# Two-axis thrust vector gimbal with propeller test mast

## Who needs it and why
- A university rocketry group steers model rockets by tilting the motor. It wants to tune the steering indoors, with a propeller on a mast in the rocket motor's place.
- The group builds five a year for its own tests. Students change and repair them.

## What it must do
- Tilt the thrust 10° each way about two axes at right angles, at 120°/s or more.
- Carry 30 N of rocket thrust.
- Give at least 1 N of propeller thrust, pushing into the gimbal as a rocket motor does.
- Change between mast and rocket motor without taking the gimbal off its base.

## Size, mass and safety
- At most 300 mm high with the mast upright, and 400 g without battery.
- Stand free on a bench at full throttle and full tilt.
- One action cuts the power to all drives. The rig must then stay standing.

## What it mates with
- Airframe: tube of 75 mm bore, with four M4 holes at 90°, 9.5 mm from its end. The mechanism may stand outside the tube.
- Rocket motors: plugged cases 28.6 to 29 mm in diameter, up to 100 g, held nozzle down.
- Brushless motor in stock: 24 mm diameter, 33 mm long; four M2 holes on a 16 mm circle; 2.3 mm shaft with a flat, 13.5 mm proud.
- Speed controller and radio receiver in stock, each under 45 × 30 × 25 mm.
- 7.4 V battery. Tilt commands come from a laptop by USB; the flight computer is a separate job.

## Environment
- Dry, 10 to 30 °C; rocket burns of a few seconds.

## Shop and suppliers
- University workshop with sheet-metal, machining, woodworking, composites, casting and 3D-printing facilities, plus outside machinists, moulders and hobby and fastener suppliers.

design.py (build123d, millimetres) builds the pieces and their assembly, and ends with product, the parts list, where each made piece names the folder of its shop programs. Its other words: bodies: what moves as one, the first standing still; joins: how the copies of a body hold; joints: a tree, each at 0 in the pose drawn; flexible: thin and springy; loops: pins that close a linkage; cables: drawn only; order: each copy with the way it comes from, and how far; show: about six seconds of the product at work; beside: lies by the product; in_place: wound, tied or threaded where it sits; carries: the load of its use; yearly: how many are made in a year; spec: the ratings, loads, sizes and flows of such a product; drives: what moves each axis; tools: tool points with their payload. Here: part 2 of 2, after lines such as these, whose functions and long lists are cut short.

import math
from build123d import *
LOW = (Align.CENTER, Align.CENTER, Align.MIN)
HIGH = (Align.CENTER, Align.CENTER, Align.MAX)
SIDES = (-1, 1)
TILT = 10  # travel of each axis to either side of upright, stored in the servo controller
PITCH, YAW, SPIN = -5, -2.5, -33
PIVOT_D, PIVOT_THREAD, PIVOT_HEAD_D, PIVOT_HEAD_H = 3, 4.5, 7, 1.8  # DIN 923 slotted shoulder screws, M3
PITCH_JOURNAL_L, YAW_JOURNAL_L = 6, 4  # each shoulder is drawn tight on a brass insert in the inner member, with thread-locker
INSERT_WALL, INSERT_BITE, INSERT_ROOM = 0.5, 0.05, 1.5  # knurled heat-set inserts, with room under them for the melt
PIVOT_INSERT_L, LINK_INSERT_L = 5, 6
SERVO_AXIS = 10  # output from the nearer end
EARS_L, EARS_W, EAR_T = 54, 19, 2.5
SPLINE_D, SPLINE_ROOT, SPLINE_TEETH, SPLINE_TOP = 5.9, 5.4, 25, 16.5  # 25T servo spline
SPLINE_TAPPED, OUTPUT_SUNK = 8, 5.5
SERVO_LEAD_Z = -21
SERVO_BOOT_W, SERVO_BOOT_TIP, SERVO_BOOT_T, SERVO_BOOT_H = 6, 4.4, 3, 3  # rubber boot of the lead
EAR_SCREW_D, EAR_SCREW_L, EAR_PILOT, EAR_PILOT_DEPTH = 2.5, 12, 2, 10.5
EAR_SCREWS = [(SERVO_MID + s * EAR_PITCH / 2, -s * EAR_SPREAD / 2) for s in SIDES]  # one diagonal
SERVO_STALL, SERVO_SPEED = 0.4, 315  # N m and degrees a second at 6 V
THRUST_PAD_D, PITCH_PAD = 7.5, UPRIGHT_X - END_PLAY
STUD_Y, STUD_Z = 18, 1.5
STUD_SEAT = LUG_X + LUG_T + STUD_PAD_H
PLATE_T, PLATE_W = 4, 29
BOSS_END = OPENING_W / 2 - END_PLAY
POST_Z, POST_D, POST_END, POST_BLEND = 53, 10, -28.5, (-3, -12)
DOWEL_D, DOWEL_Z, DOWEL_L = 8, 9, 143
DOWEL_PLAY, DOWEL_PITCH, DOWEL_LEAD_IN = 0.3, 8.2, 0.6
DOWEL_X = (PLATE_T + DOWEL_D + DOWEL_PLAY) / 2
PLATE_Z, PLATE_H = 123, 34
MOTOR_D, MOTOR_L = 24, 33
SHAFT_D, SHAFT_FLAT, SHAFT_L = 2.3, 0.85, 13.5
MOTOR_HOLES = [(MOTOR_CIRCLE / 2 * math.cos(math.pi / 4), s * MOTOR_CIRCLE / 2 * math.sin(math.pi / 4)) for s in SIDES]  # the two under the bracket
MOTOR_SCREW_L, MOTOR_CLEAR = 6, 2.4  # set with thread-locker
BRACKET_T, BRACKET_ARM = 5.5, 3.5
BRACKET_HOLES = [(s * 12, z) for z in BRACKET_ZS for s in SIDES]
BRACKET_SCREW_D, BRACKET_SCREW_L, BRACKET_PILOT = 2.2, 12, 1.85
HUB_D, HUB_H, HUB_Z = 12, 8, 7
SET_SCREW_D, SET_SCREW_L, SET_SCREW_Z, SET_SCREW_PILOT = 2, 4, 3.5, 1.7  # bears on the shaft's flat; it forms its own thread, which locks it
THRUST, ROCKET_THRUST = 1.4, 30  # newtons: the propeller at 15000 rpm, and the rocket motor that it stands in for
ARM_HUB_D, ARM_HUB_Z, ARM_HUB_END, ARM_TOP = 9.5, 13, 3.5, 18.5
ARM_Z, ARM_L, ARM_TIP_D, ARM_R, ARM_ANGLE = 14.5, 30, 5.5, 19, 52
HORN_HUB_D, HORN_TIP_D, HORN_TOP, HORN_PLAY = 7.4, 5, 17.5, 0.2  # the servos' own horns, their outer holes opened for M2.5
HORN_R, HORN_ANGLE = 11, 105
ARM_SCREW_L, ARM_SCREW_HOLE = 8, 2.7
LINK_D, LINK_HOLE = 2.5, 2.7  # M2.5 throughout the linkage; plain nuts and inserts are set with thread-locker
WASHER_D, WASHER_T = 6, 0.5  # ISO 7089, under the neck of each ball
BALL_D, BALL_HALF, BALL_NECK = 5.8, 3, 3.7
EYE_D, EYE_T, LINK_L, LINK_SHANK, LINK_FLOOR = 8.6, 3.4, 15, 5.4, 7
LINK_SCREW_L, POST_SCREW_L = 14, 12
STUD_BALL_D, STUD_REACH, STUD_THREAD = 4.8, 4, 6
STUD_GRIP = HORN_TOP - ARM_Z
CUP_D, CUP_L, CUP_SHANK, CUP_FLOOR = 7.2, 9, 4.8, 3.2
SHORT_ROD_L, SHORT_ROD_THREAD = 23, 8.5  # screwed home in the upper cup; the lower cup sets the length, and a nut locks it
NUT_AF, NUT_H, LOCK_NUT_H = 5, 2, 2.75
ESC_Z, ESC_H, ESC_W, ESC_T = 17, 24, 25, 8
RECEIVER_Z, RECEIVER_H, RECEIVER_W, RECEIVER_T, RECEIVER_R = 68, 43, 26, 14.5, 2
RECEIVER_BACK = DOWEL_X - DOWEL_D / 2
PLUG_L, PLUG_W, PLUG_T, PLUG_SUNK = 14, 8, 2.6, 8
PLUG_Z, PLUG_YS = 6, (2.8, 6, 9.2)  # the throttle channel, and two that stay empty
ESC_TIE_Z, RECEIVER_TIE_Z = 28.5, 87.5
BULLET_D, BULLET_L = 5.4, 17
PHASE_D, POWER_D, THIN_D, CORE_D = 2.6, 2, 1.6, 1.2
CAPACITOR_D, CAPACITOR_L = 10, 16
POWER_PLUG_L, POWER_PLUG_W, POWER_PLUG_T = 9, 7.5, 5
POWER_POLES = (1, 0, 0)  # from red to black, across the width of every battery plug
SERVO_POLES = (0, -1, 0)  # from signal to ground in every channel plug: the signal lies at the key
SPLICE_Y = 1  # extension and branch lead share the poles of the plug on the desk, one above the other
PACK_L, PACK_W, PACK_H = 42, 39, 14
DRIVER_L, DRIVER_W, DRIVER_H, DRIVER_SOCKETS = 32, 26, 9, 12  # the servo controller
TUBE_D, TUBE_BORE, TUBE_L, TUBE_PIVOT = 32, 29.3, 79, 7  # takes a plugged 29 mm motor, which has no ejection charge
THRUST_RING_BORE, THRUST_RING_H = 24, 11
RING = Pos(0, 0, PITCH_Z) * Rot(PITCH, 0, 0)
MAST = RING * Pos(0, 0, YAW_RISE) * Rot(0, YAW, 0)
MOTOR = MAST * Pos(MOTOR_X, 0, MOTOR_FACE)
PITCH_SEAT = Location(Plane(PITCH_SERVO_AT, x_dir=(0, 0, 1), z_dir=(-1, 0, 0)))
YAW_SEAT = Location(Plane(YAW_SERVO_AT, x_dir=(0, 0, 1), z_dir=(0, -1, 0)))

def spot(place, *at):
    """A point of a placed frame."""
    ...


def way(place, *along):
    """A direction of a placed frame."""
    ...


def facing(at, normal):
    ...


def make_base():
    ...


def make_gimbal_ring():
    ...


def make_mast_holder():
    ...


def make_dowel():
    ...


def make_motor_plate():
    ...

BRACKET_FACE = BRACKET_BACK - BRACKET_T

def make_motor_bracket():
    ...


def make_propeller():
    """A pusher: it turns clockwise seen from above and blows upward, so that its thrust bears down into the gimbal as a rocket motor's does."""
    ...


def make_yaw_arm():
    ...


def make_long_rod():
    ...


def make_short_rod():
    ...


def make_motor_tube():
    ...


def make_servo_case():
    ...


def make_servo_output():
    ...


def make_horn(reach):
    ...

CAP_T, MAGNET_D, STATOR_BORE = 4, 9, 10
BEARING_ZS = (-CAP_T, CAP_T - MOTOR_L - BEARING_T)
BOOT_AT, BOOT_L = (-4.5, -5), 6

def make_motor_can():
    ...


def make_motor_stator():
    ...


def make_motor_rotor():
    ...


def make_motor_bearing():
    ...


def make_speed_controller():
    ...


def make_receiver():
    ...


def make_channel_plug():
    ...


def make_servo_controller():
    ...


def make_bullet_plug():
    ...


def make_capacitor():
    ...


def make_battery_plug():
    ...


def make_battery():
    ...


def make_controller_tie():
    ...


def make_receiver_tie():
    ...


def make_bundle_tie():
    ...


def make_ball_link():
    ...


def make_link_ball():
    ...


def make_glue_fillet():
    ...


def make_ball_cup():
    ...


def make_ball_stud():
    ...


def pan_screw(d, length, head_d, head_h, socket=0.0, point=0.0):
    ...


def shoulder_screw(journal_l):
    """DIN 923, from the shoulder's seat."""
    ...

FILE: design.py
def make_set_screw():
    with BuildPart() as screw:
        Cylinder(SET_SCREW_D / 2, SET_SCREW_L, align=HIGH)
        chamfer(screw.edges().group_by(Axis.Z)[0], 0.24)
        with BuildSketch():
            RegularPolygon(0.45, 6, major_radius=False)
        extrude(amount=-1.5, mode=Mode.SUBTRACT)
    return screw.part


def heat_set_insert(d, length):
    with BuildPart() as insert:
        Cylinder(d / 2 + INSERT_WALL, length, align=HIGH)
        Hole(d / 2)
    return insert.part


def make_washer():
    with BuildPart() as washer:
        Cylinder(WASHER_D / 2, WASHER_T, align=LOW)
        Hole(LINK_HOLE / 2)
    return washer.part


def make_nut():
    with BuildPart() as nut:
        with BuildSketch():
            RegularPolygon(NUT_AF / 2, 6, major_radius=False)
        extrude(amount=NUT_H)
        with BuildSketch(Plane.XZ):
            Polygon((LINK_D / 2, 0), (NUT_AF / 2 - 0.1, 0), (3, 0.35), (3, NUT_H - 0.35), (NUT_AF / 2 - 0.1, NUT_H), (LINK_D / 2, NUT_H), align=None)
        revolve(axis=Axis.Z, mode=Mode.INTERSECT)
    return nut.part


def make_lock_nut():
    with BuildPart() as nut:
        add(make_nut())
        with Locations((0, 0, NUT_H)):  # the rolled crown that holds the nylon ring
            Cone(NUT_AF / 2 - 0.15, NUT_AF / 2 - 0.5, LOCK_NUT_H - NUT_H, align=LOW)
        Hole(LINK_D / 2)
    return nut.part


# Linkages
YAW_SERVO = RING * YAW_SEAT
YAW_ARM = YAW_SERVO * Rot(0, 0, -ARM_ANGLE)
PITCH_ARM = PITCH_SEAT * Rot(0, 0, HORN_ANGLE)
LONG_BALLS = [YAW_ARM * Pos(ARM_R, 0, ARM_Z - WASHER_T - BALL_HALF), MAST * facing((0, POST_END - WASHER_T - BALL_HALF, POST_Z), (0, -1, 0))]
SHORT_BALLS = [PITCH_ARM * Pos(HORN_R, 0, HORN_TOP + STUD_REACH), RING * facing((-STUD_SEAT - STUD_REACH, STUD_Y, STUD_Z), (-1, 0, 0))]


def rod_ends(balls):
    """A frame at each ball: x toward the other ball, z as near its own axis as that allows."""
    ends = []
    for here, there in (balls, balls[::-1]):
        along, axis = (there.position - here.position).normalized(), way(here, 0, 0, 1)
        ends.append(Location(Plane(here.position, x_dir=along, z_dir=axis - along * axis.dot(along))))
    return ends


def rod_middle(balls):
    a, b = (ball.position for ball in balls)
    return facing((a + b) / 2, b - a)


LONG_ENDS, SHORT_ENDS = rod_ends(LONG_BALLS), rod_ends(SHORT_BALLS)
ALONG_X = Rot(0, 90, 0)
PITCH_PIVOTS = [RING * Rot(0, 0, turn) * Pos(PITCH_PAD, 0, 0) * ALONG_X for turn in (180, 0)]
YAW_PIVOTS = [Rot(0, 0, turn) * Pos(BOSS_END, 0, 0) * ALONG_X for turn in (-90, 90)]  # on the mast holder and on the motor tube
POST = facing((0, POST_END, POST_Z), (0, -1, 0))
PROPELLER = MOTOR * Pos(0, 0, HUB_Z) * Rot(0, 0, SPIN)

# Electronics on the mast, and what lies on the desk
ESC = MAST * Pos(-PLATE_T / 2, 0, ESC_Z)
RECEIVER = MAST * Pos(RECEIVER_BACK, 0, RECEIVER_Z)
THROTTLE = RECEIVER * Pos(PLUG_SUNK - RECEIVER_T, PLUG_YS[0], PLUG_Z) * Rot(90, 0, 0)
DRIVER = Pos(-12, -102, DRIVER_H / 2) * Rot(0, 0, -80)  # where the servos' leads end
SERVO_PLUGS = [DRIVER * Pos(PLUG_SUNK, s * DRIVER_SOCKETS / 2, 0) for s in SIDES]
BULLETS = [MAST * Pos(*at) for at in ((-31.5, -3, 80), (-28, -9.5, 77.5), (-28.5, 4.5, 88))]
BUNDLE_TIE = MAST * Location(Plane((-23, -3, 49), x_dir=(0, -1, 0), z_dir=(-1, 0, 0)))
CAPACITOR = MAST * facing((-12.5, 3, 58), (0.2, -1, 0))
POWER_PLUG = MAST * Location(Plane((-24, 16, 50), x_dir=(0, 0, 1), z_dir=(0.65, 0.76, 0)))
PACK = Pos(134, 11, 0) * Rot(0, 0, -20)
PACK_PLUG = Location(Plane((195, -67, POWER_PLUG_T / 2), x_dir=(0, -1, 0), z_dir=(-1, 0, 0)))
TUBE_ROLL = math.degrees(math.asin(TUBE_D / 2 / math.hypot(POST_END, POST_D / 2)) - math.atan2(POST_D / 2, -POST_END))
TUBE = Pos(-96, 252, TUBE_D / 2) * Rot(0, 0, -41) * Rot(0, 90, 0) * Rot(0, 0, 180 - TUBE_ROLL)
TUBE_AXIS = TUBE * Pos(0, 0, TUBE_PIVOT)

if __name__ == "__main__":
    servo_case, servo_output, nut = make_servo_case(), make_servo_output(), make_nut()
    pitch_screw, yaw_screw = shoulder_screw(PITCH_JOURNAL_L), shoulder_screw(YAW_JOURNAL_L)
    pivot_insert, link_insert, washer = heat_set_insert(PIVOT_D, PIVOT_INSERT_L), heat_set_insert(LINK_D, LINK_INSERT_L), make_washer()
    ear_screw = pan_screw(EAR_SCREW_D, EAR_SCREW_L, 4.75, 2.1, point=2)
    arm_screw = pan_screw(LINK_D, ARM_SCREW_L, 5, 2.1)
    link_screw = pan_screw(LINK_D, LINK_SCREW_L, 5, 2.1)
    post_screw = pan_screw(LINK_D, POST_SCREW_L, 4.7, 1.4, socket=1.5)
    motor_screw = pan_screw(2, MOTOR_SCREW_L, 4, 1.6)
    bracket_screw = pan_screw(BRACKET_SCREW_D, BRACKET_SCREW_L, 4.2, 1.8, point=1.8)
    dowel, link, ball, glue, cup, stud = make_dowel(), make_ball_link(), make_link_ball(), make_glue_fillet(), make_ball_cup(), make_ball_stud()
    bearing, channel_plug = make_motor_bearing(), make_channel_plug()
    bullet, battery_plug = make_bullet_plug(), make_battery_plug()
    assembly = Compound(children=[
        Location() * make_base(),  # Base-1
        RING * make_gimbal_ring(),  # Gimbal ring-1
        MAST * make_mast_holder(),  # Mast holder-1
        *[place * pitch_screw for place in PITCH_PIVOTS],  # Pitch pivot screw
        *[MAST * place * yaw_screw for place in YAW_PIVOTS],  # Yaw pivot screw
        *[place * pivot_insert for place in PITCH_PIVOTS + [unit * pivot for unit in (MAST, TUBE_AXIS) for pivot in YAW_PIVOTS]],  # Pivot insert
        *[place * link_insert for place in (SHORT_BALLS[1] * Pos(0, 0, -STUD_REACH), MAST * POST, TUBE_AXIS * POST)],  # Link insert
        *[seat * servo_case for seat in (PITCH_SEAT, YAW_SERVO)],  # Servo case
        *[arm * servo_output for arm in (PITCH_ARM, YAW_ARM)],  # Servo output
        *[seat * Pos(x, y, EAR_T) * ear_screw for seat in (PITCH_SEAT, YAW_SERVO) for x, y in EAR_SCREWS],  # Ear screw
        PITCH_ARM * make_horn(HORN_R),  # Pitch arm-1
        YAW_ARM * make_horn(ARM_R),  # Yaw horn-1
        YAW_ARM * make_yaw_arm(),  # Yaw arm-1
        *[arm * Pos(0, 0, z) * arm_screw for arm, z in ((PITCH_ARM, HORN_TOP), (YAW_ARM, ARM_TOP))],  # Arm screw
        *[place * stud for place in SHORT_BALLS],  # Ball stud
        SHORT_BALLS[0] * Pos(0, 0, -STUD_REACH - STUD_GRIP - NUT_H) * nut,  # Nut-1
        *[end * cup for end in SHORT_ENDS],  # Ball cup
        SHORT_ENDS[1] * Pos(CUP_FLOOR + SHORT_ROD_L / 2, 0, 0) * ALONG_X * make_short_rod(),  # Short rod-1
        SHORT_ENDS[0] * Pos(CUP_L, 0, 0) * ALONG_X * nut,  # Nut-2
        *[place * ball for place in LONG_BALLS],  # Link ball
        *[end * link for end in LONG_ENDS],  # Ball link
        *[end * Pos(LINK_L, 0, 0) * ALONG_X * glue for end in LONG_ENDS],  # Glue fillet
        rod_middle(LONG_BALLS) * make_long_rod(),  # Long rod-1
        LONG_BALLS[0] * Rot(180, 0, 0) * Pos(0, 0, BALL_HALF) * link_screw,  # Link screw-1
        LONG_BALLS[1] * Pos(0, 0, BALL_HALF) * post_screw,  # Post screw-1
        *[place * washer for place in (LONG_BALLS[0] * Pos(0, 0, BALL_HALF), MAST * POST)],  # Washer
        YAW_ARM * Pos(ARM_R, 0, ARM_TOP) * make_lock_nut(),  # Lock nut-1
        *[MAST * Pos(DOWEL_X, s * DOWEL_PITCH / 2, DOWEL_Z) * dowel for s in SIDES],  # Dowel
        MAST * Pos(0, 0, PLATE_Z) * make_motor_plate(),  # Motor plate-1
        MOTOR * make_motor_bracket(),  # Motor bracket-1
        *[MOTOR * facing((BRACKET_FACE, y, z), (-1, 0, 0)) * bracket_screw for y, z in BRACKET_HOLES],  # Bracket screw
        MOTOR * make_motor_can(),  # Motor can-1
        MOTOR * make_motor_stator(),  # Motor stator-1
        *[MOTOR * Pos(0, 0, z) * bearing for z in BEARING_ZS],  # Motor bearing
        MOTOR * Rot(0, 0, SPIN) * make_motor_rotor(),  # Motor rotor-1
        *[MOTOR * Pos(x, y, BRACKET_ARM) * motor_screw for x, y in MOTOR_HOLES],  # Motor screw
        PROPELLER * make_propeller(),  # Propeller-1
        PROPELLER * facing((0, SHAFT_FLAT + SET_SCREW_L, SET_SCREW_Z), (0, 1, 0)) * make_set_screw(),  # Set screw-1
        ESC * make_speed_controller(),  # Speed controller-1
        MAST * Pos(0, 0, ESC_TIE_Z) * make_controller_tie(),  # Controller tie-1
        RECEIVER * make_receiver(),  # Receiver-1
        MAST * Pos(0, 0, RECEIVER_TIE_Z) * make_receiver_tie(),  # Receiver tie-1
        *[place * channel_plug for place in [THROTTLE, *SERVO_PLUGS]],  # Channel plug
        *[place * bullet for place in BULLETS[::2]],  # Bullet plug
        BULLETS[1] * bullet,  # Blue bullet plug-1
        BUNDLE_TIE * make_bundle_tie(),  # Bundle tie-1
        CAPACITOR * make_capacitor(),  # Capacitor-1
        *[place * battery_plug for place in (POWER_PLUG, PACK_PLUG)],  # Battery plug
        PACK * make_battery(),  # Battery-1
        DRIVER * make_servo_controller(),  # Servo controller-1
        TUBE * make_motor_tube(),  # Motor tube-1
    ])


def on(body, place, *points):
    """Points of a cable's way, in a frame that the body carries."""
    return [(body, spot(place, *point)) for point in points]


def on_mast(*points):
    return on("mast", MAST, *points)


def on_desk(*points):
    return on("base", Location(), *points)


def lead(d, colours, route, across=(0, 0, 1), pitch=None, poles=None):
    """One cable for each core of a lead; the cores lie side by side, at first along across, and twist over the last points onto the plug's row of poles."""
    points = [point for _, point in route]
    steps = [(b - a).normalized() for a, b in zip(points, points[1:])]
    heads = [steps[0], *((a + b).normalized() for a, b in zip(steps, steps[1:])), steps[-1]]
    sides, side = [], Vector(across)
    for head in heads:
        side = (side - head * side.dot(head)).normalized()
        sides.append(side)
    if poles is not None:
        twist = math.degrees(math.atan2(side.cross(poles).dot(heads[-1]), side.dot(poles)))
        for k, share in enumerate((1 / 3, 2 / 3, 1), start=-3):
            sides[k] = sides[k].rotate(Axis((0, 0, 0), heads[k]), twist * share)
    return [{"d": d, "finish": colour + " plastic",
             "through": [[body, list(point + side * (k - (len(colours) - 1) / 2) * (pitch or d)), list(head)] for (body, point), side, head in zip(route, sides, heads)]}
            for k, colour in enumerate(colours)]


def hinge(name, fixed, moving, place, axis, travel=None):
    joint = {"name": name, "type": "hinge", "on": fixed, "moves": moving, "at": list(place.position), "axis": list(way(place, *axis))}
    return {**joint, "range": travel} if travel else joint


def copies(name, *numbers):
    return [f"{name}-{n}" for n in numbers]


def put(names, place, direction, travel):
    return {"put": names, "from": list(way(place, *direction)), "travel": travel}


def printed(folder, finish):
    return {"folder": folder, "material": "PETG", "finish": finish}


def thread(male, d, pitch, start, end):
    return {"male": male, "d": d, "pitch": pitch, "from": list(start), "to": list(end)}


def pivot_screw(journal_l):
    return {"bought": f"slotted pan head screw with shoulder, DIN 923 M3x{journal_l}", "material": "steel", "finish": "zinc steel", "threads": [thread(True, PIVOT_D, 0.5, (0, 0, 0), (0, 0, -PIVOT_THREAD))]}


def horn(reach):
    return {"bought": f"single-arm servo horn 25T, {reach} mm to its outer hole, as supplied with the servo", "material": "pa6, glass-filled", "finish": BLACK}


GREY, BLUE, BLACK = "#74848e plastic", "#0aa2e6 plastic", "black plastic"
SERVO = "Perfex KS-101BK standard hobby servo, 6 V, 0.4 N m, 1 A"
BRUSHLESS = "brushless inrunner motor 2433, 2400 KV, 7.4 V, 4 A, 10 A peak"
CONTROLLER = "Vortex brushless speed controller 18 A, 7.4 V, with 6 V 3 A regulator and 470 uF capacitor on leads"
BALL_JOINT = "ball joint 4.8 mm, M2.5, snap-on cup and stud"
BALL_LINK = "ball link 5.8 mm for M2.5 screw, with hollow ball"
SERVO_CORES = ("white", "red", "black")
ESC_TOP = ESC_Z + ESC_H
ESC_PADS = -PLATE_T / 2 - ESC_T / 2
BULLET_END = BULLET_L / 2 + 2
PITCH_RATIOS, YAW_RATIOS = (1.65, 2.25), (0.9, 1.3)  # least and greatest reduction of each linkage over its travel
SHORT_ROD_STALL, LONG_ROD_STALL = 58, 23  # newtons in the rod, at most, when its servo stalls
WORLD, UP = Location(), (0, 0, 1)


def phase(k, upper, lower, pad_y):
    """One motor phase: from the sleeve to its bullet plug, and from there through the bundle tie to its pad."""
    root = MOTOR * Pos(*BOOT_AT, -MOTOR_L - BOOT_L) * Rot(0, 0, -35) * Pos((k - 1) * PHASE_D, 0, 0)
    return [*lead(PHASE_D, ["black"], on("mast", root, (0, 0, 0), (-0.1, 0, -1)) + on_mast(*upper) + on("mast", BULLETS[k], (0, 0, BULLET_END + 2), (0, 0, BULLET_END)), across=(0, 1, 0)),
            *lead(PHASE_D, ["black"], on("mast", BULLETS[k], (0, 0, -BULLET_END), (0, 0, -BULLET_END - 2))
                  + on_mast(*lower, (-14, pad_y, 47.5), (ESC_PADS - 2, pad_y, 44.5), (ESC_PADS, pad_y, ESC_TOP)), across=(0, 1, 0))]


def servo_drive(joint, k, ratios):
    """What the servo gives at the joint everywhere in its travel; a third of stall in steady use."""
    peak = SERVO_STALL * min(ratios)
    return {"joint": joint, "by": [f"Servo case-{k}", f"Servo output-{k}"], "rated": round(peak / 3, 2), "peak": round(peak, 2),
            "speed": round(SERVO_SPEED / max(ratios)), "brake": False}


def inserts(k):
    """The heat-set inserts of the ring (0), the mast holder (1) or the motor tube (2): both pivots, then the rod's."""
    return [*copies("Pivot insert", 2 * k + 1, 2 * k + 2), f"Link insert-{k + 1}"]


def set_inserts(k, place, *directions):
    return [put([insert], place, direction, 12) for insert, direction in zip(inserts(k), directions)]


def rod_load(copy, end, newtons):
    return {"on": copy, "newtons": newtons, "way": list(way(end, -1, 0, 0)), "at": list(end.position)}


product = {
    "name": "Thrust vector gimbal with propeller test mast",
    "yearly": 5,
    "pieces": {
        "Base": printed("base", GREY),
        "Gimbal ring": printed("gimbal_ring", GREY),
        "Mast holder": printed("mast_holder", BLUE),
        "Motor plate": printed("motor_plate", BLUE),
        "Propeller": printed("propeller", BLUE),
        "Yaw arm": printed("yaw_arm", GREY),
        "Motor tube": printed("motor_tube", GREY),
        "Dowel": {"folder": "dowel", "material": "maple", "finish": "maple"},
        "Long rod": {"folder": "long_rod", "material": "bamboo", "finish": "maple"},
        "Short rod": {"folder": "short_rod", "material": "stainless steel 304", "finish": "stainless steel"},
        "Motor bracket": {"folder": "motor_bracket", "material": "aluminium 6061-T6", "finish": "black anodised"},
        "Servo case": {"bought": SERVO, "material": "pa6, glass-filled", "finish": BLACK, "grams": 39},
        "Servo output": {"bought": SERVO, "material": "pom", "finish": "white plastic", "grams": 1,
                         "threads": [thread(False, LINK_D, 0.45, (0, 0, SPLINE_TOP), (0, 0, SPLINE_TOP - SPLINE_TAPPED))]},
        "Pitch arm": horn(HORN_R),
        "Yaw horn": horn(ARM_R),
        "Motor can": {"bought": BRUSHLESS, "material": "aluminium", "finish": "black anodised", "grams": 15,
                      "threads": [thread(False, 2, 0.4, (s * x, y, 0), (s * x, y, 0.5 - CAP_T)) for x, y in MOTOR_HOLES for s in SIDES]},
        "Motor stator": {"bought": BRUSHLESS, "material": "copper on silicon steel", "finish": "copper", "grams": 30},
        "Motor rotor": {"bought": BRUSHLESS, "material": "steel", "finish": "steel", "grams": 9},
        "Motor bearing": {"bought": BRUSHLESS, "material": "steel", "finish": "steel", "grams": 0.4},
        "Speed controller": {"bought": CONTROLLER, "material": "aluminium and plastic", "finish": BLACK, "grams": 18},
        "Capacitor": {"bought": CONTROLLER, "material": "aluminium", "finish": BLACK, "grams": 2},
        "Receiver": {"bought": "Perfex radio receiver 27 MHz, three channels, 6 V, with crystal", "material": "ABS", "finish": BLACK, "grams": 17},
        "Servo controller": {"bought": "two-channel USB servo controller with stored travel limits, 7.4 V, with 6 V 3 A regulator", "material": "ABS", "finish": BLACK, "grams": 9},
        "Battery": {"bought": "lithium polymer pack 2S 7.4 V 550 mAh 30C, with 15 A protection circuit and thermistor", "material": "lithium cell", "finish": BLACK, "grams": 38},
        "Battery plug": {"bought": "keyed two-pole battery connector pair 15 A", "material": "pa66", "finish": BLACK, "grams": 1.2},
        "Bullet plug": {"bought": "bullet connector pair 2 mm, 20 A, yellow sleeve", "material": "brass", "finish": "yellow plastic", "grams": 1},
        "Blue bullet plug": {"bought": "bullet connector pair 2 mm, 20 A, blue sleeve", "material": "brass", "finish": "#4a9fd0 plastic", "grams": 1},
        "Channel plug": {"bought": "keyed three-pole servo plug 2.54 mm, 3 A", "material": "pa66", "finish": BLACK, "grams": 0.4},
        "Controller tie": {"bought": "cable tie 4.8 x 200, nylon, black", "material": "pa66", "finish": BLACK, "grams": 0.8, "flexible": True},
        "Receiver tie": {"bought": "cable tie 4.8 x 200, nylon, black", "material": "pa66", "finish": BLACK, "grams": 0.7, "flexible": True},
        "Bundle tie": {"bought": "cable tie 4.8 x 200, nylon, natural", "material": "pa66", "finish": "white plastic", "grams": 0.3, "flexible": True},
        "Ball link": {"bought": BALL_LINK, "material": "pa66", "finish": BLACK, "grams": 0.4},
        "Link ball": {"bought": BALL_LINK, "material": "steel", "finish": "steel", "grams": 0.6},
        "Ball cup": {"bought": BALL_JOINT, "material": "pa66", "finish": BLACK, "grams": 0.2,
                     "threads": [thread(False, LINK_D, 0.45, (CUP_L, 0, 0), (CUP_FLOOR, 0, 0))]},
        "Ball stud": {"bought": BALL_JOINT, "material": "steel", "finish": "zinc steel", "grams": 1,
                      "threads": [thread(True, LINK_D, 0.45, (0, 0, -STUD_REACH), (0, 0, -STUD_REACH - STUD_THREAD))]},
        "Glue fillet": {"bought": "hot-melt adhesive resin", "material": "EVA resin", "finish": "#eadfce plastic", "grams": 0.1},
        "Pitch pivot screw": pivot_screw(PITCH_JOURNAL_L),
        "Yaw pivot screw": pivot_screw(YAW_JOURNAL_L),
        "Pivot insert": {"bought": f"INSERT M{PIVOT_D}x{PIVOT_INSERT_L}"},
        "Link insert": {"bought": f"INSERT M{LINK_D}x{LINK_INSERT_L}"},
        "Ear screw": {"bought": f"TAPPING {EAR_SCREW_D}x{EAR_SCREW_L}", "finish": "blackened steel"},
        "Bracket screw": {"bought": f"TAPPING {BRACKET_SCREW_D}x{BRACKET_SCREW_L}", "finish": "blackened steel"},
        "Arm screw": {"bought": f"ISO7045 M2.5x{ARM_SCREW_L}"},
        "Link screw": {"bought": f"ISO7045 M2.5x{LINK_SCREW_L}"},
        "Post screw": {"bought": f"ISO7380 M2.5x{POST_SCREW_L}"},
        "Motor screw": {"bought": f"ISO7045 M2x{MOTOR_SCREW_L}", "finish": "blackened steel"},
        "Set screw": {"bought": f"thread-forming socket set screw M{SET_SCREW_D}x{SET_SCREW_L}, flat point", "material": "steel", "finish": "blackened steel",
                      "threads": [thread(True, SET_SCREW_D, -0.4, (0, 0, 0), (0, 0, -SET_SCREW_L))]},
        "Washer": {"bought": "ISO7089 M2.5"},
        "Nut": {"bought": "ISO4032 M2.5", "finish": "brass"},
        "Lock nut": {"bought": "ISO10511 M2.5", "finish": "brass"},
    },
    "bodies": {
        "base": ["Base-1"],
        "ring": ["Gimbal ring-1", "Servo case-2", "Ball stud-2", "Link insert-1", *copies("Pivot insert", 1, 2), *copies("Pitch pivot screw", 1, 2), *copies("Ear screw", 3, 4)],
        "mast": ["Mast holder-1", "Motor plate-1", "Motor bracket-1", "Motor can-1", "Motor stator-1", "Speed controller-1", "Controller tie-1", "Receiver-1",
                 "Receiver tie-1", "Bundle tie-1", "Capacitor-1", "Link ball-2", "Post screw-1", *copies("Yaw pivot screw", 1, 2), *copies("Dowel", 1, 2),
                 *copies("Bracket screw", 1, 2, 3, 4), *copies("Motor bearing", 1, 2), *copies("Motor screw", 1, 2), "Channel plug-1",
                 *copies("Bullet plug", 1, 2), "Blue bullet plug-1", "Battery plug-1", *copies("Pivot insert", 3, 4), "Link insert-2", "Washer-2"],
        "propeller": ["Motor rotor-1", "Propeller-1", "Set screw-1"],
        "pitch arm": ["Servo output-1", "Pitch arm-1", "Arm screw-1", "Ball stud-1", "Nut-1"],
        "yaw arm": ["Servo output-2", "Yaw horn-1", "Yaw arm-1", "Arm screw-2", "Link ball-1", "Link screw-1", "Washer-1", "Lock nut-1"],
        "short rod": ["Short rod-1", "Nut-2", *copies("Ball cup", 1, 2)],
        "long rod": ["Long rod-1", *copies("Ball link", 1, 2), *copies("Glue fillet", 1, 2)],
    },
    "joins": [
        *[[dowel, socket, "glue"] for dowel in copies("Dowel", 1, 2) for socket in ("Mast holder-1", "Motor plate-1")],
        *[[piece, "Long rod-1", "glue"] for piece in copies("Ball link", 1, 2) + copies("Glue fillet", 1, 2)],
        ["Propeller-1", "Motor rotor-1", "press"],
        *[[insert, f"{piece}-1", "press"] for k, piece in enumerate(("Gimbal ring", "Mast holder", "Motor tube")) for insert in inserts(k)],
        ["Controller tie-1", "Speed controller-1", "tie"], ["Controller tie-1", "Mast holder-1", "tie"],
        ["Receiver tie-1", "Receiver-1", "tie"], ["Receiver tie-1", "Dowel-1", "tie"],
        ["Channel plug-1", "Receiver-1", "press"],
        *[[plug, "Servo controller-1", "press"] for plug in copies("Channel plug", 2, 3)],
    ],
    "joints": [
        hinge("pitch", "base", "ring", RING, (1, 0, 0), [-TILT - PITCH, TILT - PITCH]),
        hinge("yaw", "ring", "mast", MAST, (0, 1, 0), [-TILT - YAW, TILT - YAW]),
        hinge("propeller", "mast", "propeller", MOTOR, UP),
        hinge("pitch servo", "base", "pitch arm", PITCH_SEAT, UP),
        hinge("yaw servo", "ring", "yaw arm", YAW_SERVO, UP),
        {"name": "short rod", "type": "ball", "on": "pitch arm", "moves": "short rod", "at": list(SHORT_BALLS[0].position), "axis": list(way(SHORT_BALLS[0], *UP))},
        {"name": "long rod", "type": "ball", "on": "yaw arm", "moves": "long rod", "at": list(LONG_BALLS[0].position), "axis": list(way(LONG_BALLS[0], *UP))},
    ],
    "loops": [
        {"between": ["short rod", "ring"], "type": "ball", "at": list(SHORT_BALLS[1].position), "axis": list(way(SHORT_BALLS[1], *UP))},
        {"between": ["long rod", "mast"], "type": "ball", "at": list(LONG_BALLS[1].position), "axis": list(way(LONG_BALLS[1], *UP))},
    ],
    "drives": [
        servo_drive("pitch", 1, PITCH_RATIOS),
        servo_drive("yaw", 2, YAW_RATIOS),
        {"joint": "propeller", "by": ["Motor stator-1", "Motor rotor-1"], "rated": 0.015, "peak": 0.035, "speed": 90000, "brake": False},
    ],
    "tools": [{"on": "Motor bracket-1", "at": list(spot(MOTOR, 0, 0, HUB_Z)), "payload_kg": 0.1}],
    # 7.4 V, 12 A peak: battery -> keyed plug on the desk (the disconnect: it stops all three drives) -> extension lead -> keyed plug on the mast -> speed controller.
    # Three phases, 10 A peak: speed controller -> three bullet plugs -> propeller motor (sensorless, no brake).
    # 6 V, 3 A: the controller's regulator -> orange, red and brown lead -> receiver; the orange core brings the throttle pulse back.
    # The receiver takes the throttle command through the wire aerial, and the throttle closes when it ceases.
    # 7.4 V, 2 A: the plug on the desk -> branch lead -> servo controller. It stays off the mast, so that it serves the motor tube too
    # 6 V, 3 A: the servo controller's regulator -> keyed plug -> white, red and black lead -> pitch or yaw servo, 1 A each at stall, each with its own driver and potentiometer.
    "cables": [
        *phase(0, [(-26, -3.8, 111), (-31, -3.8, 102.5)], [(-32.5, -4, 59), (-30, -4.2, 51.5), (-23, -4.5, 47.8)], -5.5),
        *phase(1, [(-24, -5.5, 110), (-27, -6, 102)], [(-30.5, -8.5, 58.5), (-28.5, -6, 51.8), (-21.5, -4.7, 49.5)], -2.8),
        *phase(2, [(-22, -4, 110.5), (-27.5, 1, 105)], [(-32, 1.5, 61), (-30.5, -1, 51.5), (-23, -1.7, 47.6)], 0),
        *lead(POWER_D, ["red", "black"], on_mast((ESC_PADS, 5, ESC_TOP), (-8, 4.5, 46), (-13, 1.5, 49.5), (-22, -1.7, 50), (-27, -1.6, 50), (-31, 1.2, 50), (-31.8, 5.5, 50))
              + on("mast", POWER_PLUG, (0, 0, -POWER_PLUG_L)), across=(0, 1, 0), poles=way(POWER_PLUG, *POWER_POLES)),
        *lead(POWER_D, ["red", "black"], on("mast", POWER_PLUG, (0, 0, POWER_PLUG_L), (0, 0, POWER_PLUG_L + 4)) + on_mast((-8, 31.5, 44.5), (3, 34, 31), (14, 38, 13), (20, 46, -4))
              + on_desk((25, 55, 60), (27, 55, 22), (38, 56, 5), (62, 54, 2.5), (135, 46, 2.5), (180, 12, 2.5), (212, -25, 2.5), (223, -49, 2.5), (218, -62, 2.5))
              + on("base", PACK_PLUG, (0, SPLICE_Y, -POWER_PLUG_L - 8), (0, SPLICE_Y, -POWER_PLUG_L)),
              across=way(POWER_PLUG, *POWER_POLES), poles=way(PACK_PLUG, *POWER_POLES)),  # the battery's extension lead
        *lead(POWER_D, ["red", "black"], on("base", PACK, (PACK_W / 2, 4 - PACK_L / 2, PACK_H / 2), (PACK_W / 2 + 4, 4 - PACK_L / 2, PACK_H / 2))
              + on_desk((158, -21, 5), (160, -37, 2.5), (160, -53, 2.5), (170, -64, 2.5)) + on("base", PACK_PLUG, (0, 0, POWER_PLUG_L + 3), (0, 0, POWER_PLUG_L)),
              across=(0, -1, 0), poles=way(PACK_PLUG, *POWER_POLES)),
        *lead(THIN_D, ["red", "black"], on("base", PACK_PLUG, (0, -SPLICE_Y, -POWER_PLUG_L), (0, -SPLICE_Y, -POWER_PLUG_L - 3))
              + on_desk((222, -76, 2), (225, -103, 2), (190, -138, 2), (120, -168, 2), (40, -165, 2), (0, -151, 2.5))
              + on("base", DRIVER, (DRIVER_L + 4, 0, 0), (DRIVER_L, 0, 0)), across=way(PACK_PLUG, *POWER_POLES)),  # the servo controller's branch lead
        *lead(THIN_D, ["red", "black"], on("mast", CAPACITOR, (0, 0, CAPACITOR_L / 2), (0, 0, CAPACITOR_L / 2 + 1)) + on_mast((-10, -10.5, 56), (-9, -12.5, 49.5), (ESC_PADS - 0.5, -9.5, ESC_TOP)), across=(1, 0, 0)),
        *lead(CORE_D, ["brown", "red", "orange"], on("mast", THROTTLE, (-PLUG_L, 0, 0), (-PLUG_L - 1, 0, 0.2))
              + on_mast((-22.5, 1.2, 74.6), (-24, -4, 75.5), (-22, -14, 78), (-18, -20, 74.5), (-13, -24, 65), (-8.5, -27, 51.5), (-2.5, -27.5, 41), (-1.5, -24, 35.5), (-3.5, -18, 35.5), (ESC_PADS, -ESC_W / 2, 36.5))),
        *lead(CORE_D, SERVO_CORES, on("base", PITCH_SEAT, (SERVO_AXIS + SERVO_BOOT_H, 0, SERVO_LEAD_Z), (SERVO_AXIS + 7, 0, SERVO_LEAD_Z))
              + on_desk((9.5, 18, 79), (9, 11.5, 81), (11.5, 5, 78.5), (17, 2, 72.5), (22.5, 2, 66), (23.8, 4.5, 58), (23.8, 12, 54), (30, 18.5, 49), (38, 15, 43), (41, 3, 36), (41, -14, 26), (35, -29, 15), (20, -43, 5), (9, -54, 3.5), (-4, -67, 3.5), (-17, -81, 4))
              + on("base", SERVO_PLUGS[0], (-PLUG_L - 3, 0, 0), (-PLUG_L, 0, 0)), across=(0, -1, 0), poles=way(SERVO_PLUGS[0], *SERVO_POLES)),
        *lead(CORE_D, SERVO_CORES, on("ring", YAW_SERVO, (SERVO_AXIS + SERVO_BOOT_H, 0, SERVO_LEAD_Z))
              + on("ring", RING, (14.7, -14, -2), (15.9, -14.2, 0.1), (18, -14.5, 1.6), (21, -15, 1.9), (25, -16.2, 0.5), (29.5, -18, -4.5), (32, -20.5, -13))
              + on_desk((39, -27, 61), (46, -33, 48), (46, -36, 18), (42, -40, 7), (33, -48, 2.8), (12, -69, 3), (-3, -82, 4))
              + on("base", SERVO_PLUGS[1], (-PLUG_L - 3, 0, 0), (-PLUG_L, 0, 0)), across=(1, 0, 0)),
        *lead(1, ["black"], on("mast", RECEIVER, (-5, -5, RECEIVER_H), (-4.7, -5.8, RECEIVER_H + 2)) + on_mast((0, -9.5, 116.5), (7, -11, 117), (15, -9, 116.5))
              + on_desk((30, 4, 210), (44, 4, 199), (45, 4, 168), (44, 4, 136), (47.5, 4, 120), (53, 4, 118), (58.5, 3, 122), (65, 3, 120.5), (67, 3, 104), (71, 3, 78), (60, 6, 60), (56, 2, 12),
                        (58, -14, 2), (57, -32, 0.7), (72, -52, 0.7), (102, -67, 0.7), (138, -72, 0.7)), across=(0, 1, 0)),
    ],
    "order": [
        {"put": ["Base-1"]},
        put(["Servo case-1", "Servo output-1"], WORLD, (0, 1, 0), 30),
        put(copies("Ear screw", 1, 2), WORLD, (-1, 0, 0), 30),

        {"group": "ring", "steps": [
            {"put": ["Gimbal ring-1"]},
            *set_inserts(0, RING, (-1, 0, 0), (1, 0, 0), (-1, 0, 0)),
            put(["Servo case-2", "Servo output-2"], YAW_SERVO, UP, 40),
            put(copies("Ear screw", 3, 4), YAW_SERVO, UP, 20)]},
        put(["@ring"], RING, UP, 70),
        put(["Pitch pivot screw-1"], WORLD, (-1, 0, 0), 20),
        put(["Pitch pivot screw-2"], WORLD, (1, 0, 0), 20),
        {"group": "pitch linkage", "steps": [
            {"put": ["Short rod-1"]},
            put(["Nut-2"], SHORT_ENDS[0], (-1, 0, 0), 12),
            put(["Ball cup-1", "Ball stud-1"], SHORT_ENDS[0], (-1, 0, 0), 12),
            put(["Ball cup-2", "Ball stud-2"], SHORT_ENDS[1], (-1, 0, 0), 12),
            put(["Pitch arm-1"], PITCH_ARM, (0, 0, -1), 12),
            put(["Nut-1"], PITCH_ARM, (0, 0, -1), 12)]},
        put(["@pitch linkage"], WORLD, (-1, 0, 0), 30),
        put(["Arm screw-1"], WORLD, (-1, 0, 0), 20),
        {"group": "mast", "steps": [
            {"put": ["Mast holder-1"]},
            *set_inserts(1, MAST, (0, -1, 0), (0, 1, 0), (0, -1, 0)),
            put(["Dowel-1"], MAST, UP, 60),
            put(["Dowel-2"], MAST, UP, 150),
            put(["Motor plate-1"], MAST, UP, 40),
            put(["Motor bracket-1"], MAST, (-1, 0, 0), 20),
            put(copies("Bracket screw", 1, 2, 3, 4), MAST, (-1, 0, 0), 25)]},
        put(["@mast"], MAST, UP, 30),
        put(["Yaw pivot screw-1"], MAST, (0, -1, 0), 20),
        put(["Yaw pivot screw-2"], MAST, (0, 1, 0), 20),
        {"group": "yaw linkage", "steps": [
            {"put": ["Long rod-1"]},
            put(["Ball link-1", "Link ball-1"], LONG_ENDS[0], (-1, 0, 0), 15),
            put(["Ball link-2", "Link ball-2"], LONG_ENDS[1], (-1, 0, 0), 15),
            {"put": copies("Glue fillet", 1, 2), "in_place": "poured"},
            put(["Link screw-1"], YAW_ARM, (0, 0, -1), 20),
            put(["Washer-1"], YAW_ARM, UP, 10),
            put(["Yaw horn-1"], YAW_ARM, UP, 15),
            put(["Yaw arm-1"], YAW_ARM, UP, 15),
            put(["Lock nut-1"], YAW_ARM, UP, 10),
            put(["Post screw-1"], LONG_BALLS[1], UP, 20),
            put(["Washer-2"], LONG_BALLS[1], (0, 0, -1), 10)]},
        put(["@yaw linkage"], YAW_SERVO, UP, 30),
        put(["Arm screw-2"], YAW_SERVO, UP, 20),
        put(["Motor can-1", "Motor stator-1", "Motor rotor-1", *copies("Motor bearing", 1, 2)], MAST, (-1, 0, 0), 30),
        put(copies("Motor screw", 1, 2), MAST, UP, 20),
        put(["Speed controller-1", "Capacitor-1", "Receiver-1"], MAST, (-1, 0, 0), 30),
        {"put": ["Controller tie-1", "Receiver tie-1"], "in_place": "tied"},
        put(["Channel plug-1"], MAST, (-1, 0, 0), 15),
        put([*copies("Bullet plug", 1, 2), "Blue bullet plug-1", "Battery plug-1"], MAST, (-1, 0, 0), 30),
        {"put": ["Bundle tie-1"], "in_place": "tied"},
        put(["Propeller-1"], MAST, UP, 20),
        put(["Set screw-1"], PROPELLER, (0, 1, 0), 10),
        {"group": "motor tube", "steps": [
            {"put": ["Motor tube-1"]},
            *set_inserts(2, TUBE, (0, -1, 0), (0, 1, 0), (0, -1, 0))]},
        put(["@motor tube"], WORLD, UP, 40),
        put(["Battery-1", "Battery plug-2", "Servo controller-1"], WORLD, UP, 40),
        put(copies("Channel plug", 2, 3), DRIVER, (-1, 0, 0), 10),
    ],
    "show": [
        {"move": {"propeller": -720}, "seconds": 0.8, "steady": True},
        {"move": {"pitch": TILT - PITCH, "yaw": -YAW, "propeller": -1800}, "seconds": 1.1, "steady": True},
        {"move": {"pitch": -PITCH, "yaw": TILT - YAW, "propeller": -2880}, "seconds": 1.1, "steady": True},
        {"move": {"pitch": -TILT - PITCH, "yaw": -YAW, "propeller": -3960}, "seconds": 1.1, "steady": True},
        {"move": {"pitch": -PITCH, "yaw": -TILT - YAW, "propeller": -5040}, "seconds": 1.1, "steady": True},
        {"move": {"pitch": 0, "yaw": 0, "propeller": -5760}, "seconds": 0.8, "steady": True},
    ],
    "carries": [{"on": ["Mast holder-1"], "newtons": ROCKET_THRUST}],
    "beside": ["Motor tube-1", *inserts(2), "Battery-1", "Servo controller-1"],
    "spec": {
        "grams": 345,  # an estimate: 290 to 400 g without the battery
        "volts": 7.4,
        "watts": 30,
        "loads": [rod_load("Pitch arm-1", SHORT_ENDS[0], SHORT_ROD_STALL), rod_load("Gimbal ring-1", SHORT_ENDS[1], SHORT_ROD_STALL),
                  rod_load("Yaw arm-1", LONG_ENDS[0], LONG_ROD_STALL), rod_load("Mast holder-1", LONG_ENDS[1], LONG_ROD_STALL),
                  {"on": "Propeller-1", "newtons": THRUST, "way": list(way(PROPELLER, 0, 0, -1)), "at": list(spot(PROPELLER, 0, 0, HUB_H))},
                  {"on": "Motor tube-1", "newtons": ROCKET_THRUST, "way": list(way(TUBE, 0, 0, -1)), "at": list(spot(TUBE, 0, 0, THRUST_RING_H))},
                  rod_load("Motor tube-1", TUBE_AXIS * MAST.inverse() * LONG_ENDS[1], LONG_ROD_STALL)],
    },
}
